**Hand-over after the customer visit: positioning actuator for format spindles**

The customer builds packaging lines and leases them out, so he pays for every repair himself. Today fitters change formats with hand cranks. He wants a motorised positioning actuator with a hollow shaft that sits on the end of each adjusting spindle. He expects to take 2,000 a year at no more than €550 each.

**What it must do**
- 13 Nm at 15 rpm, and 14 Nm to break a stuck spindle loose.
- A format change is 30 turns or fewer. Duty is 2.5 minutes in every 10, at up to 45 °C.
- At least 300 turns each way from zero, with no reference run after a power cut. Lines may stand dark for five years in total.
- Repeat a position within 1° when approached from the same side.
- The spindle threads lock themselves, so nothing has to be held without power.
- A fitter must be able to read and jog the position at the spindle.

**What it fits**
- Spindle: plain, 20 mm h6, with a free end of 35 mm. No key, and no marks left on it. It carries the actuator's weight, so 1.1 kg at most.
- A bracket with a 10 mm bush in a 22 mm eye stops the housing turning. We may propose how far from the spindle it sits.
- Room: 170 mm long, 55 mm wide, 80 mm high. Neighbouring spindles set the width.
- 24 V DC, 50 W drive, through a four-pin A-coded M12 plug with separate pins for power and logic. The stop relay cuts power only.
- CAN in and out through four-pin M8 plugs; 6.3 mm earth tab.

**Surroundings and service**
- Dust and splashes: IP54 with the plugs fitted.
- Anything that runs down must be replaceable with the unit on the spindle. Electronics must be exchangeable without opening the gearing.

## Design

**What the spindle asks of the drive**

13 Nm at 15 rpm is 20 W at the shaft. A small 24 V brushless motor runs near 5,500 rpm, so the reduction is about 5,520 / 15 = 368. With 60 % efficiency assumed, the motor must give 13 / (368 × 0.6) = 59 mNm, and 63 mNm to break a spindle loose. A bought motor, 38 mm across and 27 mm long, gives 65 mNm at the required duty. That is enough if the 60 % holds, with little to spare, so losses in the gearing matter.

The housing must be held against 14 Nm. At a 36 mm radius the bracket pushes with 14 / 0.036 = 390 N, and that force also loads the output bearings.

**Everything on one axis**

With the motor beside the output, a 38 mm motor and a 37 mm bearing take 75 mm. Two 1.8 mm walls and 2 mm of metal round the bearing make 82.6 mm, over the 80 mm allowed and with no place for plugs.

A worm drive is the other candidate. A self-locking worm returns less than half its input, so the motor would need over 14 / (368 × 0.5) = 76 mNm. The spindle threads lock already, so that loss would buy nothing.

I choose a planetary reducer in line: boards, motor, gears, output. The spindle ends inside the actuator, so the bore can be blind. It is 40 mm deep, and no dirt can pass through it.

**Four stages in one ring**

Three stages would need about 7.2 each. In a 72-tooth ring of module 0.5 that means a sun of 12 teeth with a root diameter of 4.75 mm, smaller than the motor's 5 mm shaft. Four stages of 5, 4.6, 4 and 4 give exactly 368, and the pinion has 18 teeth.

All four share one ring of 42CrMo4, broached in one pass. The price rules out grinding all thirteen planets, so each stage gets the cheapest planet that its load allows:

- First stage: under 5 N a mesh (65 mNm / 4.5 mm / 3). Moulded acetal, which is also quiet at motor speed.
- Second and third: about 50 N a mesh at most, before losses. Sintered steel with oil-filled bores, on hardened pins.
- Output: 14 Nm / (3 × 12 mm) = 390 N a pin and 195 N a mesh. The tooth root sees 195 / (10 × 0.5 × 0.34) = 115 MPa. These three are ground bearing steel on needle cages.

The needles earn their place. Plain bores at a friction of 0.1 would cost 390 N × 2.5 mm × 0.1 × 3 planets × 3 turns, about 0.9 Nm or 6 % of the output, and the motor hasn't got it.

**Keeping torque out of the plastic**

The ring's four tongues sit in slots of an aluminium bearing flange. The flange's nose has four flats that key a 3.42 mm aluminium plate, and the plate carries a 10 mm stainless pin for the bracket. The front housing's 1.58 mm ledge lies between flange and plate, which meet metal to metal on a pad of the same height.

At 36 mm, the 22 mm eye reaches in to 25 mm from the axis, while the clamp screw's head sweeps 23.7 mm. That leaves 1.3 mm.

**Output shaft and its grip**

Two 25 × 37 × 7 ball bearings stand 13.5 mm apart. The pin force acts about 17.5 mm in front of the front one, so that bearing sees 390 × 31 / 13.5 = 900 N and the rear one 500 N, against a static rating of 2,600 N.

A set screw would mark the spindle, so the shaft of 303 stainless ends in four slotted fingers inside a slit ring. An M6 screw at 8 Nm pulls about 6.7 kN. With the hinge opposite, each half of the ring presses with 12.4 kN, which at a friction of 0.1 gives 25 Nm before the losses in bending fingers and ring. The slots are 17 mm long and end 0.5 mm outside the lip seal.

**Knowing the position in the dark**

An encoder round the output would see the true angle, but it needs length, and wires past the gears. I put a magnet on the motor's tail, 1.4 mm from an angle sensor on the power board. One output degree is about one motor turn, so resolution is ample. The sensor doesn't see backlash, so the controller always arrives from the same side.

A 950 mAh lithium cell keeps the turn count. At under 10 µA it lasts 950 / 0.01 = 95,000 h. It lies behind its own cap on the rear face.

**Housings, boards and leads**

Milling hollow shells from solid 2,000 times a year doesn't suit the price. Four mouldings in PA6-GF30 do, with main walls of 1.8 to 3.5 mm. They meet in spigots with 1.2 mm O-rings squeezed by 25 %.

A 3 mm bulkhead stands between motor and boards, pierced for the magnet, the motor's plug and the screws. Brass sleeves take the screws' force through it. The M12 and M8 shells are pressed into a stainless plate, and their contacts are soldered to the power board, so the only leads are the motor's three. Display and keys are on the logic board, under a bonded film.

**Building it and opening it again**

The bearings are pressed onto the shaft from both ends, against a collar. The set drops into the warmed flange and a snap ring holds it. Output carrier, lip seal, ring and greased stages follow, then the motor on its adapter, closed by four studs and spacer nuts. Front housing and torque plate go on from the front, and the middle housing from the rear. Power board, logic board, cover, cell and cap come next, and the clamp ring last.

In service, four screws free the cap and the cell. Four more free the cover: two under the cap and two in notches of the film. Both boards then come out with the gearing shut, the power board after four more screws and the motor's plug.

**Check against the brief**

- 13 Nm at 15 rpm: to be tested. The motor has 10 % in hand if efficiency reaches 60 %.
- 14 Nm breakaway: to be tested. It fails below 58.5 % efficiency, the tightest point of the design; a stronger motor must then go in.
- Supply: 24 V met. The motor is rated 50 W, but the power input draws up to 58 W. The buyer must say whether 50 W limits his supply; if so, a more efficient motor is needed.
- Power and logic on separate pins, CAN and earth connections: met; M12 pins 1 and 3 for power, 2 and 4 for logic, two four-pin M8, 6.3 mm tab.
- 30 turns within the duty: met; 2 minutes at 15 rpm, of 2.5 allowed. Heating at 45 °C: to be tested.
- 300 turns each way: met; 356, with no mechanical stop. Running 300 turns takes 20 minutes, so the controller must split it into eight spells.
- Five years without power: met by calculation, over ten.
- Repeat within 1°: to be tested.
- Reading and jogging at the spindle: met; display and three keys.
- Spindle: met; 20 H7 bore, 40 mm deep, no key. Grip at 14 Nm without marks: to be tested.
- Bracket: met at 36 mm radius, with 1.3 mm to the screw head.
- Size: met; 150.5 × 48 × 70.9 mm in 170 × 55 × 80 mm.
- Mass: met; about 0.9 kg against 1.1 kg.
- IP54: to be tested.
- Cell and board exchange: met.
- Few repairs: not shown. The acetal planets' bores run at about 0.8 MPa and 0.46 m/s; their wear must be worked out once the buyer states his format changes a year.
- €550: not costed; all pieces must be priced before release. Moulded housings, the shared ring and the acetal and sintered planets serve it.

Two more weak spots remain. There is no brake, so on a spindle that doesn't lock itself the load could drive the unit back; the brief rules such spindles out. And the short bearing spacing lets the shaft tilt by an estimated 1.6 mrad at 14 Nm; a 0.01 mm crown on the output planets' teeth should take up most of it, which a wear test must show. Otherwise the bearings must move further apart.

design.py (build123d, millimetres) builds the pieces and their assembly, and ends with product, the parts list, where each made piece names the folder of its shop programs. Its other words: bodies: what moves as one, the first standing still; joins: how the copies of a body hold; joints: a tree, each at 0 in the pose drawn; couples: gears, screws, belts and cables; cables: drawn only; order: each copy with the way it comes from, and how far; show: about six seconds of the product at work; stands: false if it is held, hung or bolted down; mounted: what a wall, door or bench holds; planet: wheels on a carrier; part_of: the larger machine; yearly: how many are made in a year; spec: the ratings, loads, sizes and flows of such a product; drives: what moves each axis. Part 1 of 2:

FILE: design.py
"""Positioning actuator with a clamp-ring hollow shaft: 24 V, 50 W, 368:1, 13 Nm at 15 rpm.

Duty is S3: 2.5 minutes of running in every 10, at up to 45 C. Targets are approached from one side, so the backlash drops out.
Every piece is drawn with the output axis as its Z and the connector head toward its +Y.
A station is a distance along that axis from the rear face."""

import math
from collections import namedtuple

from build123d import *


# ---- Skin
HALF = 24  # half the width at the cover seam
BELLY, BELLY_R = 26.4, 75  # bowed underside: depth below the axis, radius
BACK, HEAD = 24, 44.5  # tops of the body and of the head above the axis
EDGE_R, END_BREAK = 2.5, 0.3
CAP_SEAM, CAP_TOP = 9.2, 6.4
COVER_SEAM, STEP, MID_SEAM, FRONT = 16, 31.5, 53, 133  # stations
COVER_DRAFT, MID_DRAFT, FRONT_DRAFT, CORE_DRAFT = 1, 0.6, 0.75, 0.6
SEAM_GAP = 0.25

# ---- Walls, and the spigot joint with its O-ring that all three seams share
WALL, FACE_WALL, BULKHEAD = 1.8, 2.1, 3
LIP, GLAND_L = 1, 1.7
LEAD_IN, LEAD_ANGLE, LEAD_R = 1, 18, 1  # ISO 3601-2 lead-in on rim and spigot: deeper than the squeeze, and rounded into the seat
SPIGOT_OUT, SPIGOT_IN, SPIGOT_L = 1.9, 2.9, 4.5  # its faces lie this far under the skin
RING_STOP, RING_STOP_PLAY = 1, 0.15  # a shoulder at the spigot's root keeps the O-ring off the rim's lead-in
REBATE = RING_STOP + GLAND_L - SEAM_GAP
SEAM_CORD, CORD = 1.2, 1.5  # O-ring cords
GLAND, GLAND_R = SPIGOT_OUT - LIP, 3.3  # width and outer corner; the corners are concentric, so the squeeze is 25 % all round
RADIAL_GAP, RADIAL_DEPTH = 0.78, 1.25  # a radial seat, in cords: 22 % squeeze, 80 % fill
INNER_R, FLOOR_R = 1.8, 0.6
CORNER_R, CAP_EASE = WALL / 2, 0.2  # the rear cover's inside corners; the cap's edge is eased where it passes one
TAPPING_D, PILOT_D, PASS_D, BOSS_D, PILOT_BOSS_D = 2.2, 1.7, 2.5, 5, 4.4
HEAD_SEAT, HEAD_ROOM_D, HEAD_BOSS_D, HEAD_BOSS_END = 2.3, 4.6, 6.4, 4
SEAL_WASHER_D, SEAL_WASHER_T = 4.4, 0.5
RIB = 1

# ---- Clamp ring and hollow shaft; the screw is tightened to 8 Nm on a dry 20 h6 spindle, and nipped up for transport
CLAMP_AT, CLAMP_D, CLAMP_W, CLAMP_BORE = 136.5, 45, 14, 23
CLAMP_SLIT, CLAMP_TURN = 1, -18
CLAMP_SCREW_OFF, CLAMP_SCREW_SEAT, CLAMP_SCREW_ROOM = 16.5, 4.5, 10.5
RELIEF_W, RELIEF_TO = 3, 16  # hinge opposite the slit
SPINDLE_D, SPINDLE_DEPTH = 20, 40  # 20 H7 for the machine's spindle
SHAFT_D, COLLAR_D, TRACK_D = 25, 28, 24  # the seal's track passes through a bearing untouched
SHAFT_SLOT, SHAFT_SLOT_L, SHAFT_TURN = 1, 17, 60
NECK_D, NECK_L = 22.6, 5  # the ring presses on the fingers' free ends, clear of their stiff roots
HEX_AF, HEX_CORNERS = 15, 17
PRESS, RUN, SLIP, BREAK = 0.02, 0.04, 0.06, 0.3  # interference, running clearance, play of a pilot, edge break

# ---- Planetary reducer: 5 x 4.6 x 4 x 4 = 368; lash comes off each tooth's thickness
MODULE, PRESSURE_ANGLE, RING_TEETH, RING_LASH = 0.5, 20, 72, 0.04
Stage = namedtuple("Stage", "sun planet count face lash pin bore carrier_d carrier_t")
STAGES = {
    1: Stage(sun=18, planet=27, count=3, face=4, lash=0.04, pin=3, bore=3.15, carrier_d=30, carrier_t=3),
    2: Stage(sun=20, planet=26, count=4, face=4, lash=0.04, pin=3, bore=3.04, carrier_d=30, carrier_t=3),
    3: Stage(sun=24, planet=24, count=3, face=6, lash=0.02, pin=4, bore=4.04, carrier_d=32.5, carrier_t=4),
    4: Stage(sun=24, planet=24, count=3, face=10, lash=0.02, pin=5, bore=8.01, carrier_d=32.5, carrier_t=6),  # raceways 5 h5 and 8 G6
}
NEEDLE_D, CAGE_L, ROLLER_L = 1.5, 9.8, 15.8  # cage K 5x8x10, running on a DIN 5402 roller
GEARS_AT, END_PLAY, TOOTH_BREAK, PUNCH_LAND = 65, 0.1, 0.2, 0.15
WASHER_D, WASHER_HOLE, WASHER_T = 34.6, 13.6, 0.3
RING_D, RING_TIP_D, RING_ROOM_D, RING_ROOM_L = 41, 35.2, 37.6, 3.1
TONGUE_W, TONGUE_L = 16, 2.8
WEB_D, WEB_W, WEB_SUNK, WEB_EASE = 7.9, 1.3, 1, 0.2  # the floor of the groove in each face of a first planet
PINION_L, PINION_BACK = 6, 0.4  # it stands back, so that the floating stages never push on the motor's shaft

# ---- Bearing flange, adapter and ties
BEARING_D, BEARING_W, CARRIER_GAP = 37, 7, 0.5  # two 6805, 13.5 apart: 900 N and 500 N at 14 Nm, against 2600 N static
BEARING_GRIP = 0.01  # k5 on the shaft, M7 in the flange
SQUARE, CORNERS_D, TIE = 41, 55, 16.4
FLANGE_D, FLANGE_PLAY, FLANGE_R = 56.7, 0.1, 2.5  # its blank; its play in the front housing, and that room's corner
HORNS_AT, SOCKET_L, SLOT_L = 99, 2.5, 5.5
PAD_W, PAD_PLAY = 39.2, 0.3  # the face that the torque plate is screwed to, standing through the housing's ledge
NOSE_D, NOSE_AF, THROAT_D, SEAL_D, SEAL_W = 37, 35, 30.5, 32, 4
BORE_RING_D, BORE_RING_ID, BORE_RING_T = 38.4, 34, 1.5
GROOVE_PLAY = 0.1
TAP_DEPTH, DRILL_DEPTH = 8.5, 10.5
ADAPTER_T, ADAPTER_PILOT_L = 4, 2
STUD_L, STUD_IN, SPACER_L, SPACER_AF = 55, 6.5, 25, 5.5
SLEEVE_D, SLEEVE_COLLAR_D, SLEEVE_GRIP, SLEEVE_EDGE = 5.5, 7, 0.05, 0.1  # compression sleeves in the bulkhead
M3_PASS, M3_HEAD_ROOM, M3_HEAD_DEPTH, M3_SINK = 3.4, 6, 3.2, 6.72
M3_WASHER_D, M3_WASHER_T = 7, 0.5

# ---- Torque arm
PLATE_T, LEDGE_T, PLATE_PLAY = 3.42, 1.58, 0.2
PIN_D, PIN_L = 10, 16
PIN_OFF, PIN_TURN = 36, 15  # an eye of 22 mm round that bush clears the clamp screw's head
PIN_STUD_L, PIN_HOLE = 12, 6.2
PIN_COLLAR_D, PIN_COLLAR_T, PIN_AF = 14, 2.5, 12
LUG_W, LUG_R = 35, 8

# ---- Motor and encoder
MOTOR_D, MOTOR_L, MOTOR_PILOT_D, MOTOR_PILOT_L = 38, 27, 16, 2
MOTOR_SHAFT, MOTOR_TAIL, MOTOR_TAIL_L, MOTOR_PCD = 5, 4, 3, 26
ROTOR_D, ROTOR_L = 19, 16
HUB_D, HUB_L, HUB_HOLE, MAGNET_D, MAGNET_T = 8, 5, 12, 6, 2.5
MOTOR_SEAT_L, MOTOR_SEAT_W, MOTOR_SEAT_LEAD = 5, 1.5, 0.8  # four ribs centre the middle housing, and with it the sensor, on the motor
LEAD_D, LEAD_X, LEAD_BEND, PLUG_WAY_W, PLUG_WAY_H = 1.1, 11, 4, 6.5, 11  # the motor's leads, and the way that its plug is passed through

# ---- Connector plate
PANEL_W, PANEL_H, PANEL_R, PANEL_T, PANEL_Y = 45, 16.5, 3, 1.52, 34.5
# Two-piece connectors to IEC 61076-2: a shell in the plate, and a contact carrier on the power board
# Contacts 1 to 4 as seen on a male's face: M12 A-coded to IEC 61076-2-101; M8 to IEC 61076-2-104, keyed by its trapezium
M12_SQUARE = 3.5
M8_WIDE, M8_WIDE_Y, M8_NARROW, M8_NARROW_Y = 3.4, 0.5, 2.15, -1.45
M12_CONTACTS = [(i * M12_SQUARE / 2, j * M12_SQUARE / 2) for i, j in ((1, -1), (1, 1), (-1, 1), (-1, -1))]
M8_CONTACTS = [(side * span / 2, y) for side in (1, -1) for span, y in ((M8_WIDE, M8_WIDE_Y), (M8_NARROW, M8_NARROW_Y))]
Connector = namedtuple("Connector", "at thread barrel collar length core contacts male")
SUPPLY = Connector(at=(-14.7, 35), thread=12, barrel=10, collar=14, length=11, core=8, contacts=M12_CONTACTS, male=True)
BUS_IN = Connector(at=(4.5, 34), thread=8, barrel=7, collar=9.6, length=9, core=5.2, contacts=M8_CONTACTS, male=True)
BUS_OUT = BUS_IN._replace(at=(16.5, 34), collar=10.4, male=False)
CONNECTORS = [SUPPLY, BUS_IN, BUS_OUT]
BARREL_L, BARREL_KNURL, CORE_PLAY, CORE_FACE = 5, 0.09, 0.4, 2
EARTH_AT, TAB_W, TAB_T = (-2.2, 39.4), 6.3, 0.8  # DIN 46244 flat tab, clear of a 20 mm supply plug
PANEL_SCREWS = [(-4.8, 29.4), (10.4, 39.6)]
INSERT_D, INSERT_L, INSERT_DEPTH, INSERT_BOSS_D, BLIND_FLOOR = 4, 4, 5.5, 7.5, 1

# ---- Boards, display and cell
BOARD_T, BOARD_INSET = 1.6, 3.5
LOGIC_AT, POWER_AT = 11.9, 22.4
SCREW_HOLE, BOSS_NOTCH = 2.7, 5.6
UPPER_SCREWS, LOWER_SCREWS = [(-18, 25), (18, 25)], [(-18, -8), (18, -8)]
POWER_SCREWS, POWER_PILOT_L = [(-11, 25.5), (11, 25.5), (-17, 1), (17, 1)], 5.5
PEGS, PEG_D, PEG_END, PEG_POINT = [(-17.5, 10.3), (17.5, 10.3)], 2.9, 9.5, 1.2  # they hold the logic board in line before the header's pins meet
POWER_PEG_HOLE, LOGIC_PEG_HOLE = 3.3, 3.1
CAP_SCREWS = [(x, y) for x in (-17, 17) for y in (-17, -0.6)]
LCD_Y, LCD_W, LCD_H = 30.3, 29, 21
PANE_W, PANE_H, PANE_T, PANE_R, PANE_LEDGE = 25.6, 18.6, 0.75, 1.5, 0.8
KEY_Y, KEY_PITCH, KEY_SLOT, KEY_H = 14.6, 11, 9, 11.5
KEYS = [(k * KEY_PITCH, KEY_Y) for k in (-1, 0, 1)]
LEDS, LED_HOLE = [(-18, 31.6), (18, 31.6)], 3.6
FILM_W, FILM_H, FILM_R, FILM_Y, FILM_T = 43, 34.6, 2, 25.3, 0.15
FILM_SEAT, FILM_NOTCH, INLAY_PLAY = LOGIC_AT - KEY_H, 5.8, 0.3
CELL_Y, CELL_D, CELL_H, CELL_GAP = -10, 24.5, 7.7, 1.2  # CR2477N
WELL_D, WELL_WALL, WELL_H, WELL_W, CELL_REST_D = 24.7, 1.2, 3, 16, 16  # the cover's well, and the cap's ring that holds the cell down
CONTACT_T, CONTACT_W, CONTACT_PRESS, CONTACT_PLAY = 0.2, 3.5, 0.8, 0.5  # both contacts still press on the smallest cell
MINUS_FOOT, PLUS_FOOT, PLUS_H = (-11, -7), (11, 14.5), 9
HEADER_Y, HEADER_L, HEADER_W, HEADER_H = 9, 12.7, 3.4, 2.5
PORT_X, PORT_Y = -3, -8  # the motor's socket faces +X over open board: 17 mm of room for a finger behind the plug
PORT_PITCH, PORT_W, PORT_DEPTH, PORT_H, PORT_WALL, PLUG_PROUD = 2.5, 9.9, 11.5, 6.1, 0.6, 1.2  # JST XH, 3 ways, 3 A

# ---- Stations that follow from the sizes
TIES = [(x, y) for x in (-TIE, TIE) for y in (-TIE, TIE)]
INSERTS = PANEL_SCREWS + [EARTH_AT]
PIN_AT = (PIN_OFF * math.sin(math.radians(PIN_TURN)), PIN_OFF * math.cos(math.radians(PIN_TURN)))
WASHER_AT, PLANET_AT, CARRIER_AT = {}, {}, {}
for n, stage in STAGES.items():
    WASHER_AT[n] = CARRIER_AT[n - 1] + STAGES[n - 1].carrier_t if n > 1 else GEARS_AT
    PLANET_AT[n] = WASHER_AT[n] + WASHER_T + END_PLAY
    CARRIER_AT[n] = PLANET_AT[n] + stage.face + END_PLAY
RING_AT = GEARS_AT - ADAPTER_PILOT_L
RING_L = HORNS_AT + SOCKET_L - RING_AT + TONGUE_L
ADAPTER_AT = RING_AT - ADAPTER_T
MOTOR_AT = ADAPTER_AT - MOTOR_L
HUB_AT = MOTOR_AT - MOTOR_TAIL_L - MAGNET_T
SPACER_AT = ADAPTER_AT - SPACER_L
PLATE_AT = FRONT - PLATE_T
LEDGE_AT = PLATE_AT - LEDGE_T
FLANGE_RING_AT = LEDGE_AT - GLAND_L / 2
SHAFT_AT = CARRIER_AT[4]
SHAFT_L = CLAMP_AT + CLAMP_W - SHAFT_AT
REAR_BEARING_AT = SHAFT_AT + STAGES[4].carrier_t + CARRIER_GAP
FRONT_BEARING_AT = LEDGE_AT - BEARING_W
FLOOR = STEP - BULKHEAD
PANEL_FACE = STEP + PANEL_T
LOGIC_BACK, POWER_FRONT = LOGIC_AT + BOARD_T, POWER_AT + BOARD_T
CELL_AT = LOGIC_AT - CELL_GAP - CELL_H
PINION_END = PLANET_AT[1] + STAGES[1].face - PINION_BACK
SLEEVE_L = SPACER_AT - FLOOR
MOTOR_SCREWS = [(MOTOR_PCD / 2 * math.cos(a), MOTOR_PCD / 2 * math.sin(a)) for a in map(math.radians, (45, 135, 225, 315))]
UP = (Align.CENTER, Align.CENTER, Align.MIN)
DOWN = (Align.CENTER, Align.CENTER, Align.MAX)


# ======== Shared sketches and features


def slope(degrees):
    return math.tan(math.radians(degrees))


def skin(station):
    """How far the draft has drawn the skin in from its widest section."""
    if station < COVER_SEAM:
        return (COVER_SEAM - station) * slope(COVER_DRAFT)
    return (min(station, MID_SEAM) - COVER_SEAM) * slope(MID_DRAFT) + max(station - MID_SEAM, 0) * slope(FRONT_DRAFT)


def outline(inset, top, radius=EDGE_R, square_top=False):
    """The housing's section: flat flanks and top over a bowed underside."""
    half, bow = HALF - inset, BELLY_R - inset
    foot = BELLY_R - BELLY - math.sqrt(bow**2 - half**2)
    with BuildSketch() as section:
        with BuildLine():
            Polyline((-half, foot), (-half, top - inset), (half, top - inset), (half, foot))
            ThreePointArc((half, foot), (0, inset - BELLY), (-half, foot))
        make_face()
        fillet(section.vertices().sort_by(Axis.Y)[: 2 if square_top else 4], radius)
    return section.sketch


def sleeve(sections, top, origin=0, radius=EDGE_R, square_top=False, mode=Mode.ADD):
    """A drafted length of housing through (station, inset) sections."""
    loft([Pos(0, 0, at - origin) * outline(inset, top, radius, square_top) for at, inset in sections], ruled=True, mode=mode)


def hollow(sections, top, origin=0, floor_r=FLOOR_R, radius=INNER_R):
    """A drafted room from its mouth to its floor, which meets the walls in a radius."""
    with BuildPart() as room:
        sleeve(sections, top, origin, radius)
        fillet(room.faces().sort_by(Axis.Z)[-1 if sections[-1][0] > sections[0][0] else 0].edges(), floor_r)
    return room.part


def under_skin(depth, *stations):
    return [(at, skin(at) + depth) for at in stations]


def led_in(sections, top, origin, radius):
    """A seat and its lead-in through three sections, rounded where the two meet."""
    crease = sections[1][0] - origin
    with BuildPart() as seat:
        sleeve(sections, top, origin, radius)
        fillet(seat.edges().filter_by_position(Axis.Z, crease - 0.01, crease + 0.01), LEAD_R)
    return seat.part


def rebate(rim, way, top, origin=0):
    """The O-ring's seat inside a rim, with its lead-in; way points into the piece."""
    sections = under_skin(LIP - LEAD_IN * slope(LEAD_ANGLE), rim) + under_skin(LIP, rim + way * LEAD_IN, rim + way * REBATE)
    add(led_in(sections, top, origin, GLAND_R), mode=Mode.SUBTRACT)


def spigot(root, way, top, origin=0):
    """The lip that enters the next piece, with its lead-in and the O-ring's shoulder; way points to its tip."""
    tip = root + way * SPIGOT_L
    sections = under_skin(SPIGOT_OUT, root, tip - way * LEAD_IN) + under_skin(SPIGOT_OUT + LEAD_IN * slope(LEAD_ANGLE), tip)
    add(led_in(sections, top, origin, GLAND_R - GLAND))
    sleeve(under_skin(LIP + RING_STOP_PLAY, root, root + way * RING_STOP), top, origin, GLAND_R - RING_STOP_PLAY)


def posts(places, d, root, tip, mode=Mode.ADD, draft=CORE_DRAFT):
    """Drafted bosses or core pins, d across at the tip."""
    root_d = d + 2 * abs(tip - root) * slope(draft)
    low, high = (root_d, d) if root < tip else (d, root_d)
    with Locations(*[(x, y, min(root, tip)) for x, y in places]):
        Cone(low / 2, high / 2, abs(tip - root), align=UP, mode=mode)


def bores(places, d, z0, z1):
    with Locations(*[(x, y, min(z0, z1)) for x, y in places]):
        Cylinder(d / 2, abs(z1 - z0), align=UP, mode=Mode.SUBTRACT)


def radial_seat(places, shaft_d, cord, face):
    """An O-ring's seat round a shaft, sunk into a face that looks along +Z, with its lead-in."""
    d, lead = shaft_d + 2 * RADIAL_GAP * cord, 0.2 * cord
    bores(places, d, face - RADIAL_DEPTH * cord, face)
    with Locations(*[(x, y, face) for x, y in places]):
        Cone(d / 2, d / 2 + lead / 2, lead, align=DOWN, mode=Mode.SUBTRACT)


def webs(places, width, root, tip, reach):
    """Drafted ribs that tie bosses to the nearer flank."""
    for x, y in places:
        middle, length = (x + math.copysign(reach, x)) / 2, reach - abs(x)
        with BuildSketch(Plane.XY.offset(root)) as foot, Locations((middle, y)):
            Rectangle(length, width + 2 * abs(tip - root) * slope(CORE_DRAFT))
        with BuildSketch(Plane.XY.offset(tip)) as crest, Locations((middle, y)):
            Rectangle(length, width)
        loft([Pos(0, 0, root) * foot.sketch_local, Pos(0, 0, tip) * crest.sketch_local], ruled=True)


def turned(profile, mode=Mode.ADD):
    """Revolves a closed profile of (diameter, z) about Z."""
    with BuildSketch(Plane.XZ) as section:
        with BuildLine():
            Polyline([(d / 2, z) for d, z in profile], close=True)
        make_face()
    revolve(section.sketch, Axis.Z, mode=mode)


def rim(d, z0, z1, edge=BREAK):
    """An outside diameter with both edges broken, as part of a profile."""
    return [(d - 2 * edge, z0), (d, z0 + edge), (d, z1 - edge), (d - 2 * edge, z1)]


def bore(d, z0, z1, edge=BREAK):
    """A bore with both mouths chamfered, running back along a profile."""
    return [(d + 2 * edge, z1), (d, z1 - edge), (d, z0 + edge), (d + 2 * edge, z0)]


def tooth_flanks(teeth, root_d, tip_d, thicker):
    """For each tooth, its two involute flanks as points from root to tip; the first tooth points along +X."""
    pitch_r, angle = MODULE * teeth / 2, math.radians(PRESSURE_ANGLE)
    base_r = pitch_r * math.cos(angle)
    involute = lambda a: math.tan(a) - a
    half = lambda r: (math.pi * MODULE / 2 + thicker) / (2 * pitch_r) + involute(angle) - involute(math.acos(min(base_r / r, 1)))
    start = max(base_r, root_d / 2)
    radii = [root_d / 2] * (start > root_d / 2) + [start, start + 0.4 * (tip_d / 2 - start), tip_d / 2]
    point = lambda r, a: (r * math.cos(a), r * math.sin(a))
    return [[[point(r, 2 * math.pi * k / teeth + side * half(r)) for r in radii] for side in (-1, 1)] for k in range(teeth)]


def toothed(teeth, root_d, tip_d, thicker):
    flanks = tooth_flanks(teeth, root_d, tip_d, thicker)
    edges = []
    for (rising, falling), (following, _) in zip(flanks, flanks[1:] + flanks[:1]):
        for flank in (rising, falling):
            edges.append(Edge.make_three_point_arc(*flank[-3:]))
            if len(flank) > 3:
                edges.append(Edge.make_line(*flank[:2]))
        edges += [Edge.make_line(rising[-1], falling[-1]), Edge.make_line(falling[0], following[0])]
    return Face(Wire(edges))


def tip_d(teeth):
    return MODULE * (teeth + 2)


def root_d(teeth):
    return MODULE * (teeth - 2.5)


def cut_teeth(teeth, length, lash):
    """Leaves of a turned blank what the hob leaves."""
    extrude(toothed(teeth, root_d(teeth), tip_d(teeth) + 0.1, -lash), length, dir=(0, 0, 1), mode=Mode.INTERSECT)


def orbit(n):
    """Radius of a stage's planet circle, and its planets' angles."""
    s = STAGES[n]
    return MODULE * (s.sun + s.planet) / 2, [360 * k / s.count for k in range(s.count)]


def pin_places(n):
    radius, angles = orbit(n)
    return [(radius * math.cos(math.radians(a)), radius * math.sin(math.radians(a))) for a in angles]


def sun_turn(n):
    """A sun shows a gap to planets with an even number of teeth."""
    return 0 if STAGES[n].planet % 2 else 180 / STAGES[n].sun


# ======== Moulded housings


def flange_pad(play=0):
    """The flange's front face; its corners are struck about the screws."""
    with BuildSketch() as pad:
        RectangleRounded(PAD_W + play, PAD_W + play, (PAD_W + play) / 2 - TIE)
    return pad.sketch


def make_front_housing():
    o = MID_SEAM
    window = Pos(0, 0, LEDGE_AT - o) * flange_pad(PAD_PLAY)
    with BuildPart() as housing:
        sleeve(under_skin(0, o + SEAM_GAP, FRONT - END_BREAK) + under_skin(END_BREAK, FRONT), BACK, o)
        add(hollow(under_skin(WALL, o, LEDGE_AT), BACK, o, BREAK, FLANGE_R), mode=Mode.SUBTRACT)
        rebate(o + SEAM_GAP, 1, BACK, o)
        # Recess and notch for the torque plate
        mouth, lean = skin(FRONT) + WALL, PLATE_T * slope(CORE_DRAFT)
        sleeve([(PLATE_AT, mouth), (FRONT, mouth - lean)], BACK, o, mode=Mode.SUBTRACT)
        with BuildSketch(Plane.XY.offset(PLATE_AT - o)), Locations((0, BACK)):
            Rectangle(LUG_W + 2 * PLATE_PLAY, 10)
        with BuildSketch(Plane.XY.offset(FRONT - o)), Locations((0, BACK)):
            Rectangle(LUG_W + 2 * PLATE_PLAY + 2 * lean, 10)
        loft(ruled=True, mode=Mode.SUBTRACT)
        # The window leaves a ledge, captive between flange and plate, that shuts the O-ring's gland
        extrude(window, LEDGE_T, mode=Mode.SUBTRACT)
    return housing.part


def motor_seat(origin):
    """Four drafted ribs in front of the bulkhead, with a lead-in to the motor's case."""
    root, tip, seat = STEP - origin, STEP + MOTOR_SEAT_L - origin, MOTOR_D + RUN
    with BuildPart() as ribs:
        with BuildSketch(Plane.XY.offset(root)):
            Rectangle(2 * BELLY, MOTOR_SEAT_W)
            Rectangle(MOTOR_SEAT_W, 2 * BELLY)
        extrude(amount=MOTOR_SEAT_L, taper=CORE_DRAFT)
        sleeve(under_skin(WALL, STEP, STEP + MOTOR_SEAT_L), BACK, origin, mode=Mode.INTERSECT)
        eased = seat + 2 * MOTOR_SEAT_L * slope(CORE_DRAFT)
        turned([(0, root), (seat, root), (eased, tip - 2 * MOTOR_SEAT_LEAD), (eased + 2 * MOTOR_SEAT_LEAD, tip), (0, tip)], Mode.SUBTRACT)
    return ribs.part


def make_middle_housing():
    o = COVER_SEAM
    rear_tip, front_tip = o - SPIGOT_L, MID_SEAM + SPIGOT_L
    rear_in, front_in = skin(rear_tip) + SPIGOT_IN, skin(front_tip) + SPIGOT_IN
    with BuildPart() as housing:
        sleeve(under_skin(0, o, STEP), HEAD, o)
        sleeve(under_skin(0, STEP, MID_SEAM), BACK, o)
        # Spigots, and the rooms on both sides of the bulkhead
        spigot(o, -1, HEAD, o)
        spigot(MID_SEAM, 1, BACK, o)
        add(hollow([(rear_tip, rear_in), (FLOOR, rear_in + (FLOOR - rear_tip) * slope(CORE_DRAFT))], HEAD, o), mode=Mode.SUBTRACT)
        add(hollow([(front_tip, front_in), (STEP, front_in + (front_tip - STEP) * slope(CORE_DRAFT))], BACK, o), mode=Mode.SUBTRACT)
        add(motor_seat(o))
        # The bulkhead keeps the motor's heat from the boards; holes for the magnet, the motor's plug and the sleeves
        bores([(0, 0)], HUB_HOLE, FLOOR - o, STEP - o)
        with BuildSketch(Plane.XY.offset(FLOOR - o)), Locations((LEAD_X, PORT_Y)):
            RectangleRounded(PLUG_WAY_W, PLUG_WAY_H, 1)
        extrude(amount=BULKHEAD, mode=Mode.SUBTRACT)
        bores(TIES, SLEEVE_D - SLEEVE_GRIP, FLOOR - o, STEP - o)
        # Bosses for the power board, and two pointed pegs that locate both boards
        posts(POWER_SCREWS, PILOT_BOSS_D, FLOOR - o, POWER_FRONT - o)
        posts(POWER_SCREWS, PILOT_D, POWER_FRONT - o, POWER_FRONT + POWER_PILOT_L - o, Mode.SUBTRACT)
        posts(PEGS, PEG_D, FLOOR - o, PEG_END - o)
        webs(PEGS, 2 * RIB, FLOOR - o, POWER_FRONT - o, HALF - SPIGOT_IN + 0.4)
        with Locations(*[(x, y, PEG_END - o) for x, y in PEGS]):
            Cone(PEG_D / 4, PEG_D / 2, PEG_POINT, align=DOWN)
        # Bosses for the logic board and the cover's screws
        screws, seat = UPPER_SCREWS + LOWER_SCREWS, LOGIC_BACK - o
        posts(screws, PILOT_BOSS_D, FLOOR - o, seat)
        webs(screws, 3.6, FLOOR - o, seat, HALF - SPIGOT_IN + 0.4)
        posts(screws, PILOT_D, seat, seat + 9.5, Mode.SUBTRACT)
        # Blind bosses for the connector plate's inserts
        posts(INSERTS, INSERT_BOSS_D, FLOOR - o, STEP - INSERT_DEPTH - BLIND_FLOOR - o)
        bores(INSERTS, INSERT_D, STEP - INSERT_DEPTH - o, STEP - o)
        # Connector holes; their O-rings seal on the barrels
        for c in CONNECTORS:
            bores([c.at], c.barrel + 0.3, FLOOR - o, STEP - o)
            radial_seat([c.at], c.barrel, CORD, STEP - o)
    return housing.part


def cap_step(station):
    """Height of the cover's ledge over the battery cap; it leans back with the draft."""
    return CAP_TOP + SEAM_GAP + (CAP_SEAM - station) * slope(CORE_DRAFT)


def cap_room(wall=0, radius=0):
    """What the battery cap takes from the cover's side view, with a wall round it."""
    depth = CAP_SEAM + wall
    with BuildSketch() as room:
        Polygon((-40, 0), (cap_step(0) + wall, 0), (cap_step(depth) + wall, depth), (-40, depth), align=None)
        if radius:
            fillet(room.vertices().group_by(Axis.Y)[-1].sort_by(Axis.X)[-1], radius + wall)
    return Plane.YZ * room.sketch


def make_rear_cover():
    rim_at, shelf = COVER_SEAM - SEAM_GAP, CAP_SEAM + WALL
    spigot_tip = CAP_SEAM - SPIGOT_L
    spigot_in = skin(spigot_tip) + SPIGOT_IN
    with BuildPart() as room:
        sleeve(under_skin(WALL, COVER_SEAM, FACE_WALL), HEAD, radius=INNER_R)
        extrude(cap_room(WALL, CORNER_R), HALF, both=True, mode=Mode.SUBTRACT)
        fillet(room.edges().filter_by_position(Axis.Z, 0, shelf + 0.01), CORNER_R)
    with BuildPart() as cover:
        sleeve(under_skin(END_BREAK, 0) + under_skin(0, END_BREAK, rim_at), HEAD)
        # The cap's seat: its corner is square where the seam crosses the flanks; between them it is round
        extrude(cap_room(radius=CORNER_R), HALF, both=True, mode=Mode.SUBTRACT)
        for side in (-1, 1):
            extrude(Pos(side * HALF, 0, 0) * cap_room(), LIP, both=True, mode=Mode.SUBTRACT)
        add(room.part, mode=Mode.SUBTRACT)
        rebate(rim_at, -1, HEAD)
        # Spigot and bosses under the battery cap
        spigot(CAP_SEAM, -1, CAP_TOP)
        sleeve([(spigot_tip, spigot_in), (CAP_SEAM, spigot_in + SPIGOT_L * slope(CORE_DRAFT))], CAP_TOP, radius=INNER_R, mode=Mode.SUBTRACT)
        posts(CAP_SCREWS, PILOT_BOSS_D, CAP_SEAM, HEAD_BOSS_END)
        posts(CAP_SCREWS, PILOT_BOSS_D, shelf, LOGIC_AT)
        posts(CAP_SCREWS, PILOT_D, HEAD_BOSS_END, LOGIC_AT, Mode.SUBTRACT)
        # The cell's well: an opening between two cheeks, slotted for the plus contact
        with BuildSketch(Plane.XY.offset(CAP_SEAM)), Locations((0, CELL_Y)):
            Circle(WELL_D / 2 + WELL_WALL)
            Rectangle(2 * WELL_D, WELL_W, mode=Mode.INTERSECT)
        extrude(amount=-WELL_H, taper=COVER_DRAFT)
        posts([(0, CELL_Y)], WELL_D, CAP_SEAM - WELL_H, CAP_SEAM, Mode.SUBTRACT, draft=4)
        bores([(0, CELL_Y)], WELL_D, CAP_SEAM, shelf)
        with BuildSketch(Plane.XY.offset(shelf)), Locations((0, CELL_Y)):
            Rectangle(PLUS_FOOT[1] + CONTACT_PLAY, CONTACT_W + 2 * CONTACT_PLAY, align=(Align.MIN, Align.CENTER))
        extrude(amount=-WALL - WELL_H, mode=Mode.SUBTRACT)
        # Film recess, the pane's rebate and window, lamp holes, and one slot that lets the film flex over the keys
        with BuildSketch(), Locations((0, FILM_Y)):
            RectangleRounded(FILM_W + INLAY_PLAY, FILM_H + INLAY_PLAY, FILM_R)
        extrude(amount=FILM_SEAT, mode=Mode.SUBTRACT)
        with BuildSketch(), Locations((0, LCD_Y)):
            RectangleRounded(PANE_W + INLAY_PLAY, PANE_H + INLAY_PLAY, PANE_R)
        extrude(amount=FILM_SEAT + PANE_T, mode=Mode.SUBTRACT)
        with BuildSketch():
            with Locations((0, LCD_Y)):
                RectangleRounded(PANE_W - 2 * PANE_LEDGE, PANE_H - 2 * PANE_LEDGE, 1)
            with Locations((0, KEY_Y)):
                SlotCenterToCenter(2 * KEY_PITCH, KEY_SLOT)
        extrude(amount=FACE_WALL, mode=Mode.SUBTRACT)
        bores(LEDS, LED_HOLE, 0, FACE_WALL)
        # Bosses that hold the logic board down
        posts(UPPER_SCREWS, BOSS_D, FACE_WALL, LOGIC_AT)
        posts(UPPER_SCREWS, HEAD_BOSS_D, FACE_WALL, HEAD_BOSS_END)
        webs(UPPER_SCREWS, RIB, FACE_WALL, LOGIC_AT - 1, HALF - LIP)
        posts(LOWER_SCREWS, BOSS_D, shelf, LOGIC_AT)
        bores(UPPER_SCREWS, HEAD_ROOM_D, 0, HEAD_SEAT)
        posts(UPPER_SCREWS, PASS_D, LOGIC_AT, HEAD_SEAT, Mode.SUBTRACT)
        bores(LOWER_SCREWS, PASS_D, CAP_SEAM, LOGIC_AT)
    return cover.part


def make_battery_cap():
    rim_at = CAP_SEAM - SEAM_GAP
    with BuildPart() as cap:
        sleeve(under_skin(END_BREAK, 0) + under_skin(0, END_BREAK, rim_at), CAP_TOP, square_top=True)
        # Room for the cell with the ring that holds it down, and four screw wells
        add(hollow(under_skin(WALL, rim_at, WALL), CAP_TOP), mode=Mode.SUBTRACT)
        rebate(rim_at, -1, CAP_TOP)
        # The rim clears the cover's round corner
        with Locations(Location((0, CAP_TOP - skin(rim_at), rim_at), (45, 0, 0))):
            Box(2 * (HALF - LIP + SEAM_GAP), CAP_EASE * math.sqrt(2), CAP_EASE * math.sqrt(2), mode=Mode.SUBTRACT)
        posts([(0, CELL_Y)], CELL_REST_D, WALL, CELL_AT)
        posts([(0, CELL_Y)], CELL_REST_D - 2 * RIB, CELL_AT, WALL, Mode.SUBTRACT)
        posts(CAP_SCREWS, HEAD_BOSS_D, WALL, HEAD_BOSS_END)
        bores(CAP_SCREWS, HEAD_ROOM_D, 0, HEAD_SEAT)
        bores(CAP_SCREWS, PASS_D, HEAD_SEAT, HEAD_BOSS_END)
    return cap.part


def make_keypad_film():
    with BuildPart() as film:
        with BuildSketch():
            RectangleRounded(FILM_W, FILM_H, FILM_R)
            for x, y in UPPER_SCREWS:  # notches leave the cover's screws open to the driver
                with Locations((x + math.copysign(FILM_NOTCH / 2, x), y - FILM_Y)):
                    RectangleRounded(2 * FILM_NOTCH, FILM_NOTCH, FILM_R, mode=Mode.SUBTRACT)
        extrude(amount=FILM_T)
    return film.part


def make_display_pane():
    with BuildPart() as pane:
        with BuildSketch():
            RectangleRounded(PANE_W, PANE_H, PANE_R)
        extrude(amount=PANE_T)
    return pane.part


# ======== Output: shaft, clamp ring, flange, torque arm

HEX_L, SEAT_D = STAGES[4].carrier_t, SHAFT_D + BEARING_GRIP
COLLAR_FROM, COLLAR_TO = REAR_BEARING_AT + BEARING_W - SHAFT_AT, FRONT_BEARING_AT - SHAFT_AT
TRACK_FROM, TRACK_TO = COLLAR_TO + BEARING_W + 0.6, SHAFT_L - CLAMP_W
SHAFT_STUB = [(HEX_CORNERS - 2.6, 0), (HEX_CORNERS, 0.8), (HEX_CORNERS, HEX_L)]
SHAFT_REAR = [(SEAT_D - 2 * BREAK, HEX_L), (SEAT_D, HEX_L + CARRIER_GAP), (SEAT_D, COLLAR_FROM)]
SHAFT_COLLAR = rim(COLLAR_D, COLLAR_FROM, COLLAR_TO)
SHAFT_FRONT = [
    (SEAT_D, COLLAR_TO),
    (SEAT_D, COLLAR_TO + BEARING_W),
    (TRACK_D, TRACK_FROM),
    (TRACK_D, TRACK_TO - 0.6),
    (TRACK_D - 0.4, TRACK_TO),  # lead-in for the seal's lip, and the clamp ring's stop
]
SHAFT_NECK = [(NECK_D, TRACK_TO), (NECK_D, TRACK_TO + NECK_L - 0.6), (CLAMP_BORE - RUN, TRACK_TO + NECK_L)]
SHAFT_TIP = rim(CLAMP_BORE - RUN, TRACK_TO, SHAFT_L)[2:]
SHAFT_INSIDE = [(SPINDLE_D + 1, SHAFT_L), (SPINDLE_D, SHAFT_L - 0.5), (SPINDLE_D, SHAFT_L - SPINDLE_DEPTH)]


def make_hollow_shaft():
    """A bearing is pressed on from each end, up to the collar between them."""
    with BuildPart() as shaft:
        outside = SHAFT_STUB + SHAFT_REAR + SHAFT_COLLAR + SHAFT_FRONT + SHAFT_NECK + SHAFT_TIP
        turned([(0, 0), *outside, *SHAFT_INSIDE, (0, SHAFT_L - SPINDLE_DEPTH)])
        with BuildSketch():
            Circle(COLLAR_D / 2)
            RegularPolygon((HEX_AF + PRESS) / 2, 6, major_radius=False, rotation=30, mode=Mode.SUBTRACT)
        extrude(amount=HEX_L, mode=Mode.SUBTRACT)
        with Locations((0, 0, SHAFT_L)):
            with PolarLocations(0, 2, angular_range=180):  # four fingers, soft enough to close on the spindle
                Box(COLLAR_D, SHAFT_SLOT, SHAFT_SLOT_L, align=DOWN, mode=Mode.SUBTRACT)
    return shaft.part


def make_clamp_ring():
    screw = Plane(origin=(-CLAMP_SCREW_OFF, 0, CLAMP_W / 2), x_dir=(1, 0, 0), z_dir=(0, 1, 0))
    with BuildPart() as ring:
        turned(rim(CLAMP_D, 0, CLAMP_W) + bore(CLAMP_BORE, 0, CLAMP_W))
        with BuildSketch():
            Rectangle(CLAMP_D, CLAMP_SLIT, align=(Align.MAX, Align.CENTER))
            Rectangle(RELIEF_TO, RELIEF_W, align=(Align.MIN, Align.CENTER))
        extrude(amount=CLAMP_W, mode=Mode.SUBTRACT)
        with Locations(screw):
            Cylinder(6 / 2, CLAMP_D, align=DOWN, mode=Mode.SUBTRACT)  # M6, tapped through
            Cylinder(6.6 / 2, CLAMP_D, align=UP, mode=Mode.SUBTRACT)
        # Recess for the screw's head, open to the rim
        with BuildSketch(screw.offset(CLAMP_SCREW_SEAT)), Locations((-CLAMP_D / 4, 0)):
            SlotCenterToCenter(CLAMP_D / 2, CLAMP_SCREW_ROOM)
        extrude(amount=CLAMP_D, mode=Mode.SUBTRACT)
    return ring.part


FLANGE_L, FLANGE_BODY, FLANGE_SHOULDER = FRONT - HORNS_AT, PLATE_AT - HORNS_AT, LEDGE_AT - HORNS_AT
FLANGE_GROOVE = REAR_BEARING_AT - BORE_RING_T - GROOVE_PLAY - HORNS_AT
FLANGE_OUTSIDE = [(FLANGE_D - 2 * BREAK, 0), (FLANGE_D, BREAK), (FLANGE_D, FLANGE_BODY)]
FLANGE_NOSE = [(NOSE_D, FLANGE_BODY), (NOSE_D, FLANGE_L - 1), (NOSE_AF - 2 * BREAK, FLANGE_L)]
FLANGE_SEAL_SEAT = [(SEAL_D + 2 * BREAK, FLANGE_L), (SEAL_D, FLANGE_L - 0.6), (SEAL_D, FLANGE_L - SEAL_W), (THROAT_D, FLANGE_L - SEAL_W)]
FLANGE_BORE = [
    (THROAT_D, FLANGE_SHOULDER),
    (BEARING_D - BEARING_GRIP, FLANGE_SHOULDER),
    (BEARING_D - BEARING_GRIP, SOCKET_L + 0.5),
    (BEARING_D + 1, SOCKET_L),
    (RING_D, SOCKET_L),
    (RING_D, BREAK),
    (RING_D + 2 * BREAK, 0),
]


def flange_steps():
    """The flange's outlines, each with the height where it begins: body, O-ring gland, and the plate's pad."""
    body = outline(skin(LEDGE_AT) + WALL + FLANGE_PLAY, BACK, FLANGE_R - FLANGE_PLAY)
    gland = outline(skin(FLANGE_RING_AT) + WALL + GLAND, BACK, FLANGE_R - GLAND)
    return [(body, 0), (gland, FLANGE_SHOULDER - GLAND_L), (flange_pad(), FLANGE_SHOULDER)]


def blind_m3(places, face, way):
    """Tapped M3 holes with the drill's run-out."""
    bores(places, 3, face, face + way * TAP_DEPTH)
    bores(places, 2.5, face, face + way * DRILL_DEPTH)


def make_bearing_flange():
    steps = flange_steps()
    with BuildPart() as flange:
        turned(FLANGE_OUTSIDE + FLANGE_NOSE + FLANGE_SEAL_SEAT + FLANGE_BORE)
        groove_end = FLANGE_GROOVE + BORE_RING_T + GROOVE_PLAY
        bores([(0, 0)], BORE_RING_D, FLANGE_GROOVE, groove_end)
        for section, z in steps:
            with BuildSketch(Plane.XY.offset(z)):
                Circle(FLANGE_D)
                add(section, mode=Mode.SUBTRACT)
            extrude(amount=FLANGE_L, mode=Mode.SUBTRACT)
        # Four flats on the nose key the torque plate
        with BuildSketch(Plane.XY.offset(FLANGE_BODY)):
            Circle(NOSE_D)
            Rectangle(NOSE_AF, NOSE_AF, mode=Mode.SUBTRACT)
        extrude(amount=PLATE_T, mode=Mode.SUBTRACT)
        with BuildSketch():
            Rectangle(FLANGE_D, TONGUE_W)
            Rectangle(TONGUE_W, FLANGE_D)
        extrude(amount=SLOT_L, mode=Mode.SUBTRACT)
        blind_m3(TIES, 0, 1)
        blind_m3(TIES, FLANGE_BODY, -1)
    return flange.part


def torque_lug():
    """The lug that carries the torque pin: tangents from both ends of its foot to the round about the pin."""
    (x, y), half, foot = PIN_AT, LUG_W / 2, BACK - skin(FRONT)

    def touch(side):
        dx, dy = side * half - x, foot - y
        angle = math.atan2(dy, dx) + side * math.acos(LUG_R / math.hypot(dx, dy))
        return x + LUG_R * math.cos(angle), y + LUG_R * math.sin(angle)

    with BuildSketch() as lug:
        with BuildLine():
            Polyline(touch(-1), (-half, foot), (-half, 0), (half, 0), (half, foot), touch(1))
            ThreePointArc(touch(1), (x, y + LUG_R), touch(-1))
        make_face()
    return lug.sketch


def nose_hole():
    """It fits the nose's flats, and clears its corners."""
    with BuildSketch() as hole:
        Circle(NOSE_D / 2 + 2 * PLATE_PLAY)
        Rectangle(NOSE_AF + SLIP, NOSE_AF + SLIP, mode=Mode.INTERSECT)
        fillet(hole.vertices(), 6)
    return hole.sketch


def make_torque_plate():
    blank, lug, hole = outline(skin(FRONT) + WALL + PLATE_PLAY, BACK), torque_lug(), nose_hole()
    with BuildPart() as plate:
        with BuildSketch():
            add(blank)
            add(lug)
            add(hole, mode=Mode.SUBTRACT)
        extrude(amount=PLATE_T)
        bores([PIN_AT], PIN_HOLE, 0, PLATE_T)
        with Locations(*[(x, y, PLATE_T) for x, y in TIES]):
            CounterSinkHole(M3_PASS / 2, M3_SINK / 2, counter_sink_angle=90)
    return plate.part


PIN_STUD = [(6 - 1.4, -PIN_STUD_L), (6, 0.7 - PIN_STUD_L), (6, 0)]
PIN_COLLAR = rim(PIN_COLLAR_D, 0, PIN_COLLAR_T)
PIN_SHANK = [(PIN_D - RUN, PIN_COLLAR_T), (PIN_D - RUN, PIN_L - 1), (PIN_D - RUN - 2, PIN_L)]


def make_torque_pin():
    with BuildPart() as pin:
        turned([(0, -PIN_STUD_L), *PIN_STUD, *PIN_COLLAR, *PIN_SHANK, (0, PIN_L)])
        with BuildSketch():
            Circle(PIN_COLLAR_D)
            Rectangle(2 * PIN_COLLAR_D, PIN_AF, mode=Mode.SUBTRACT)
        extrude(amount=PIN_COLLAR_T, mode=Mode.SUBTRACT)
    return pin.part


# ======== Reducer

RING_GAPS = dict(teeth=RING_TEETH, root_d=RING_TIP_D - 0.2, tip_d=MODULE * (RING_TEETH + 2.5), thicker=RING_LASH)
RING_INSIDE = [
    (RING_ROOM_D, RING_L),
    (RING_ROOM_D, RING_L - RING_ROOM_L),
    (RING_TIP_D, RING_L - RING_ROOM_L),
    (RING_TIP_D, 0.5),
    (RING_TIP_D + 1, 0),
]


def make_ring_gear():
    with BuildPart() as ring:
        turned(rim(RING_D - SLIP, 0, RING_L) + RING_INSIDE)
        extrude(toothed(**RING_GAPS), RING_L, dir=(0, 0, 1), mode=Mode.SUBTRACT)
        with BuildSketch(Plane.XY.offset(RING_L)):
            Circle(RING_D)
            Rectangle(2 * RING_D, TONGUE_W - SLIP, mode=Mode.SUBTRACT)
            Rectangle(TONGUE_W - SLIP, 2 * RING_D, mode=Mode.SUBTRACT)
        extrude(amount=-TONGUE_L, mode=Mode.SUBTRACT)
    return ring.part


def pressed_face(inner, outer, z, way):
    """A sintered face between two chamfers, each ending in a land for the punch; way points into the piece."""
    land, edge, floor = 2 * PUNCH_LAND, 2 * (PUNCH_LAND + TOOTH_BREAK), z + way * TOOTH_BREAK
    return [(inner, floor), (inner + land, floor), (inner + edge, z), (outer - edge, z), (outer - land, floor), (outer, floor)]


def make_sintered_planet(n):
    """Its oil-filled bore runs on the hardened pin; bore and teeth have a lead-in at both ends."""
    s = STAGES[n]
    with BuildPart() as planet:
        turned(pressed_face(s.bore, tip_d(s.planet), 0, 1) + pressed_face(s.bore, tip_d(s.planet), s.face, -1)[::-1])
        cut_teeth(s.planet, s.face, s.lash)
    return planet.part


def make_planet_1():
    """Moulded in acetal for quiet running; a groove in each face keeps its walls even, and the gate's vestige off the carrier."""
    s = STAGES[1]
    with BuildPart() as planet:
        turned([(tip_d(s.planet), 0), (tip_d(s.planet), s.face)] + bore(s.bore, 0, s.face, TOOTH_BREAK))
        cut_teeth(s.planet, s.face, s.lash)
        inner, outer = WEB_D - WEB_W, WEB_D + WEB_W
        for face, floor in ((0, WEB_SUNK), (s.face, s.face - WEB_SUNK)):
            turned([(inner - 2 * WEB_EASE, face), (outer + 2 * WEB_EASE, face), (outer, floor), (inner, floor)], Mode.SUBTRACT)
    return planet.part


def make_planet_2():
    return make_sintered_planet(2)


def make_planet_3():
    return make_sintered_planet(3)


def make_planet_4():
    """Bearing steel, hard right through: its bore is the needles' raceway. The teeth are crowned by 0.01, drawn straight"""
    s = STAGES[4]
    with BuildPart() as planet:
        turned(rim(tip_d(s.planet), 0, s.face, TOOTH_BREAK) + bore(s.bore, 0, s.face, TOOTH_BREAK))
        cut_teeth(s.planet, s.face, s.lash)
    return planet.part


def make_pinion():
    teeth = STAGES[1].sun
    with BuildPart() as pinion:
        turned(rim(tip_d(teeth), 0, PINION_L, TOOTH_BREAK) + bore(MOTOR_SHAFT - PRESS, 0, PINION_L, TOOTH_BREAK))
        cut_teeth(teeth, PINION_L, STAGES[1].lash)
    return pinion.part


def spline_d(n):
    """A sun's teeth are turned down to this diameter where they enter the carrier before it."""
    return MODULE * STAGES[n].sun + 0.2


def sun_length(n):
    return PLANET_AT[n] + STAGES[n].face - CARRIER_AT[n - 1]


def sun_outside(n):
    tip, spline, shoulder, length = tip_d(STAGES[n].sun), spline_d(n) + PRESS, STAGES[n - 1].carrier_t, sun_length(n)
    return [(spline - 2 * BREAK, 0), (spline, BREAK), (spline, shoulder), (tip, shoulder), (tip, length - TOOTH_BREAK), (tip - 2 * TOOTH_BREAK, length)]


SUN_BORE = 5


def make_sun(n):
    with BuildPart() as sun:
        turned(sun_outside(n) + bore(SUN_BORE, 0, sun_length(n), TOOTH_BREAK))
        cut_teeth(STAGES[n].sun, sun_length(n), STAGES[n].lash)
    return sun.part


def make_sun_2():
    return make_sun(2)


def make_sun_3():
    return make_sun(3)


def make_sun_4():
    return make_sun(4)


def carrier_bore(n):
    """The bore that the broach starts from."""
    return HEX_AF if n == 4 else root_d(STAGES[n + 1].sun) + 0.35


def spline_gaps(n):
    return dict(teeth=STAGES[n + 1].sun, root_d=carrier_bore(n) - 0.1, tip_d=spline_d(n + 1), thicker=0)

def make_carrier(n):
    s = STAGES[n]
    with BuildPart() as carrier:
        turned(rim(s.carrier_d, 0, s.carrier_t) + bore(carrier_bore(n), 0, s.carrier_t))
        if n == 4:
            with BuildSketch():
                RegularPolygon(HEX_AF / 2, 6, major_radius=False, rotation=30)
            extrude(amount=s.carrier_t, mode=Mode.SUBTRACT)
        else:
            extrude(Rot(0, 0, sun_turn(n + 1)) * toothed(**spline_gaps(n)), s.carrier_t, dir=(0, 0, 1), mode=Mode.SUBTRACT)
        with Locations(*[Location((x, y, 0), (180, 0, 0)) for x, y in pin_places(n)]):
            CounterSinkHole((s.pin - PRESS) / 2, s.pin / 2 + TOOTH_BREAK, counter_sink_angle=90)
    return carrier.part


def make_carrier_1():
    return make_carrier(1)


def make_carrier_2():
    return make_carrier(2)


def make_carrier_3():
    return make_carrier(3)


def make_output_carrier():
    return make_carrier(4)


def make_thrust_washer():
    with BuildPart() as washer:
        Cylinder(WASHER_D / 2, WASHER_T, align=UP)
        Hole(WASHER_HOLE / 2)
    return washer.part


ADAPTER_L = ADAPTER_T + ADAPTER_PILOT_L
ADAPTER_PILOT = [(RING_TIP_D - SLIP, ADAPTER_T), (RING_TIP_D - SLIP, ADAPTER_L - BREAK), (RING_TIP_D - SLIP - 2 * BREAK, ADAPTER_L)]


def make_motor_adapter():
    with BuildPart() as adapter:
        turned(rim(CORNERS_D, 0, ADAPTER_T) + ADAPTER_PILOT + bore(MOTOR_PILOT_D, 0, ADAPTER_L))
        Box(SQUARE, SQUARE, ADAPTER_L, align=UP, mode=Mode.INTERSECT)
        bores(TIES, M3_PASS, 0, ADAPTER_T)
        with Locations(*[(x, y, ADAPTER_L) for x, y in MOTOR_SCREWS]):
            CounterBoreHole(M3_PASS / 2, M3_HEAD_ROOM / 2, M3_HEAD_DEPTH)
    return adapter.part



HUB_INSIDE = [
    (MOTOR_TAIL + RUN + 2 * TOOTH_BREAK, HUB_L),
    (MOTOR_TAIL + RUN, HUB_L - TOOTH_BREAK),
    (MOTOR_TAIL + RUN, MAGNET_T),
    (MAGNET_D + SLIP, MAGNET_T),
    (MAGNET_D + SLIP, TOOTH_BREAK),
    (MAGNET_D + SLIP + 2 * TOOTH_BREAK, 0),
]


def make_magnet_hub():
    with BuildPart() as hub:
        turned(rim(HUB_D, 0, HUB_L, TOOTH_BREAK) + HUB_INSIDE)
    return hub.part


SLEEVE_SHANK = rim(SLEEVE_D, 0, BULKHEAD, SLEEVE_EDGE)[:2] + [(SLEEVE_D, BULKHEAD)]
SLEEVE_COLLAR = rim(SLEEVE_COLLAR_D, BULKHEAD, SLEEVE_L, SLEEVE_EDGE)


def make_compression_sleeve():
    """It takes a housing screw's force to the spacer nut; the bulkhead lies unloaded between its collar and the screw's washer."""
    with BuildPart() as limiter:
        turned(SLEEVE_SHANK + SLEEVE_COLLAR + bore(M3_PASS, 0, SLEEVE_L, SLEEVE_EDGE))
    return limiter.part


def make_connector_plate():
    with BuildPart() as plate:
        with BuildSketch(), Locations((0, PANEL_Y)):
            RectangleRounded(PANEL_W, PANEL_H, PANEL_R)
        extrude(amount=PANEL_T)
        for c in CONNECTORS:
            bores([c.at], c.barrel, 0, PANEL_T)
        bores(INSERTS, M3_PASS, 0, PANEL_T)
    return plate.part


def make_power_board():
    blank = outline(BOARD_INSET, HEAD)
    with BuildPart() as board:
        with BuildSketch():
            add(blank)
            for x, y in UPPER_SCREWS + LOWER_SCREWS:  # notches for the cover's bosses
                with Locations((math.copysign(HALF, x), y)):
                    RectangleRounded(2 * (HALF - abs(x)) + BOSS_NOTCH, BOSS_NOTCH, 2, mode=Mode.SUBTRACT)
            with Locations((HALF, PORT_Y)):  # one is widened for the motor's plug
                RectangleRounded(2 * (HALF - LEAD_X) + PLUG_WAY_W, PLUG_WAY_H, 2, mode=Mode.SUBTRACT)
        extrude(amount=BOARD_T)
        bores(POWER_SCREWS, SCREW_HOLE, 0, BOARD_T)
        bores(PEGS, POWER_PEG_HOLE, 0, BOARD_T)
    return board.part


def make_logic_board():
    blank = outline(BOARD_INSET, HEAD)
    with BuildPart() as board:
        extrude(blank, BOARD_T, dir=(0, 0, 1))
        bores(UPPER_SCREWS + LOWER_SCREWS, SCREW_HOLE, 0, BOARD_T)
        bores(PEGS, LOGIC_PEG_HOLE, 0, BOARD_T)
    return board.part


# ======== Bought parts


def shank(d, length, point):
    return [(0, -length), (d - 2 * point, -length), (d, point - length)]


def hex_socket(across, top, depth):
    with BuildSketch(Plane.XY.offset(top)) as socket:
        RegularPolygon(across / 2, 6, major_radius=False)
    extrude(socket.sketch, -depth, mode=Mode.SUBTRACT)


def make_cap_screw(d, length):
    head, key = {3: (5.5, 2.5), 6: (10, 5)}[d]
    with BuildPart() as screw:
        turned(shank(d, length, d / 10) + [(d, 0), (head, 0), (head, 0.9 * d), (0.9 * head, d), (0, d)])
        hex_socket(key, d, 0.55 * d)
    return screw.part


def make_washer_screw(length):
    """An M3 cap screw with its captive washer, which bears on z = 0."""
    screw = Pos(0, 0, M3_WASHER_T) * make_cap_screw(3, length)
    with BuildPart() as combined:
        Cylinder(M3_WASHER_D / 2, M3_WASHER_T, align=UP)
        add(screw)
    return combined.part


def make_sunk_screw(length):
    with BuildPart() as screw:
        turned(shank(3, length, 0.3) + [(3, (3 - M3_SINK) / 2), (M3_SINK, 0), (0, 0)])
        hex_socket(2, 0, 1.1)
    return screw.part


def make_pan_screw(d, length):
    head, height = {TAPPING_D: (4.2, 1.8), 3: (5.6, 2.4)}[d]
    tip = [(0, -length), (0.4, -length), (d, 0.8 * d - length)] if d == TAPPING_D else shank(d, length, 0.12 * d)
    with BuildPart() as screw:
        turned(tip + [(d, 0), (head, 0), (head, 0.5 * height), (0.85 * head, 0.8 * height), (0.6 * head, height), (0, height)])
        with BuildSketch(Plane.XY.offset(height)):
            Rectangle(0.55 * head, 0.12 * head)
            Rectangle(0.12 * head, 0.55 * head)
        extrude(amount=-0.55 * height, mode=Mode.SUBTRACT)
    return screw.part


def make_hexagon(across, length, thread):
    corners = across / math.cos(math.radians(30))
    with BuildPart() as nut:
        turned([(thread, 0), (across - 0.1, 0), (corners + 0.1, 0.11 * thread), (corners + 0.1, length - 0.11 * thread), (across - 0.1, length), (thread, length)])
        with BuildSketch():
            RegularPolygon(across / 2, 6, major_radius=False)
        extrude(amount=length, mode=Mode.INTERSECT)
    return nut.part


def make_lock_nut():
    with BuildPart() as nut:
        add(make_hexagon(10, 5.2, 6))
        turned([(6, 5.2), (9.4, 5.2), (8, 7), (6, 7)])
    return nut.part


def make_round(profile):
    with BuildPart() as part:
        turned(profile)
    return part.part


def make_pin(d, length, edge=BREAK):
    return make_round([(0, 0), *rim(d, 0, length, edge), (0, length)])


def make_bush(inner, outer, length):
    return make_round([(inner, 0), (outer, 0), (outer, length), (inner, length)])


def make_bearing_outer():
    w = BEARING_W
    return make_round([(28.9, 0.3), (34, 0.3), (34, 0), *rim(BEARING_D, 0, w), (34, w), (34, w - 0.3), (28.9, w - 0.3)])


def make_bearing_inner():
    return make_round([(28.8, 0), (28.8, BEARING_W), *bore(SHAFT_D, 0, BEARING_W)])


def make_snap_ring(inner, outer, thickness, gap):
    with BuildPart() as ring:
        Cylinder(outer / 2, thickness, align=UP)
        Hole(inner / 2)
        Box(outer, gap, thickness, align=(Align.MIN, Align.CENTER, Align.MIN), mode=Mode.SUBTRACT)
    return ring.part


def make_shaft_seal():
    """Case on the bore, closed face outward, lip toward the bearings."""
    case = [(SEAL_D - 1.8, SEAL_W - 1), (SEAL_D - 1.8, 0), (SEAL_D - 0.6, 0), (SEAL_D, 0.5), (SEAL_D, SEAL_W)]
    lip = [(TRACK_D + 1, SEAL_W), (TRACK_D - 0.3, 1), (TRACK_D + 0.8, 0.4), (TRACK_D + 2, 0.6), (TRACK_D + 2.6, SEAL_W - 1)]
    return make_round(case + lip)


def make_o_ring(inner):
    with BuildPart() as ring:
        Torus((inner + CORD) / 2, CORD / 2)
    return ring.part


def make_seam_ring(station, top, wall=LIP, radius=GLAND_R):
    """An O-ring as it lies in its gland, inside a wall with that corner."""
    path = outline(skin(station) + wall + GLAND / 2, top, radius - GLAND / 2).wire()
    with BuildPart() as ring:
        with BuildSketch(Plane(origin=path @ 0, z_dir=path % 0)):
            Circle(SEAM_CORD / 2)
        sweep(path=path)
    return ring.part


def make_motor_stator():
    room = (MOTOR_L - ROTOR_L) / 2 - 0.3
    with BuildPart() as stator:
        pilot = [(MOTOR_PILOT_D - PRESS, MOTOR_L), (MOTOR_PILOT_D - PRESS, MOTOR_L + MOTOR_PILOT_L), (MOTOR_SHAFT + RUN, MOTOR_L + MOTOR_PILOT_L)]
        gap = [(MOTOR_SHAFT + RUN, MOTOR_L - room), (ROTOR_D + 0.6, MOTOR_L - room), (ROTOR_D + 0.6, room), (MOTOR_SHAFT + RUN, room), (MOTOR_SHAFT + RUN, 0)]
        turned(rim(MOTOR_D, 0, MOTOR_L, 0.5) + pilot + gap)
        bores(MOTOR_SCREWS, 3, MOTOR_L - 6.5, MOTOR_L)
    return stator.part


def make_motor_rotor():
    start, end = (MOTOR_L - ROTOR_L) / 2, PINION_END - MOTOR_AT
    tail = [(0, -MOTOR_TAIL_L), (MOTOR_TAIL - 0.4, -MOTOR_TAIL_L), (MOTOR_TAIL, 0.2 - MOTOR_TAIL_L), (MOTOR_TAIL, MAGNET_T - MOTOR_TAIL_L), (MOTOR_SHAFT, MAGNET_T - MOTOR_TAIL_L)]
    drum = [(MOTOR_SHAFT, start), (ROTOR_D, start), (ROTOR_D, start + ROTOR_L), (MOTOR_SHAFT, start + ROTOR_L)]
    return make_round(tail + drum + [(MOTOR_SHAFT, end - BREAK), (MOTOR_SHAFT - 2 * BREAK, end), (0, end)])


def contact_places(c):
    """A connector's four contacts about its axis, in the order of their numbers."""
    hand = 1 if c.male else -1
    return [(hand * x, y) for x, y in c.contacts]


def make_shell(c):
    """A connector's press-in shell, its collar on z = 0; the thread's pitch is 1."""
    neck, tip, room = 1.4, c.thread - 1.1, c.core + CORE_PLAY
    mouth = [(room, CORE_FACE), (room, 0.6 - BARREL_L), (room + 0.8, -BARREL_L)]
    knurl = [(c.barrel, -PANEL_T), (c.barrel + BARREL_KNURL, 0.2 - PANEL_T), (c.barrel + BARREL_KNURL, 0)]
    back = [(c.barrel - 0.3, -BARREL_L), (c.barrel, BREAK - BARREL_L), *knurl, (c.collar, 0), (c.collar, neck - BREAK), (c.collar - 2 * BREAK, neck)]
    crests = [(d, z + dz) for z in range(3, c.length - 1) for d, dz in ((c.thread, -0.06), (c.thread, 0.06), (tip, 0.5))]
    if c.male:
        front = [(c.thread, neck), *crests, (tip, c.length), (tip - 1.2, c.length), (tip - 1.2, CORE_FACE)]
    else:
        front = [(c.collar - 2 * BREAK, c.length), (c.thread, c.length), (c.thread - 1, c.length - 0.5), (c.thread - 1, CORE_FACE)]
    return make_round(mouth + back + front)
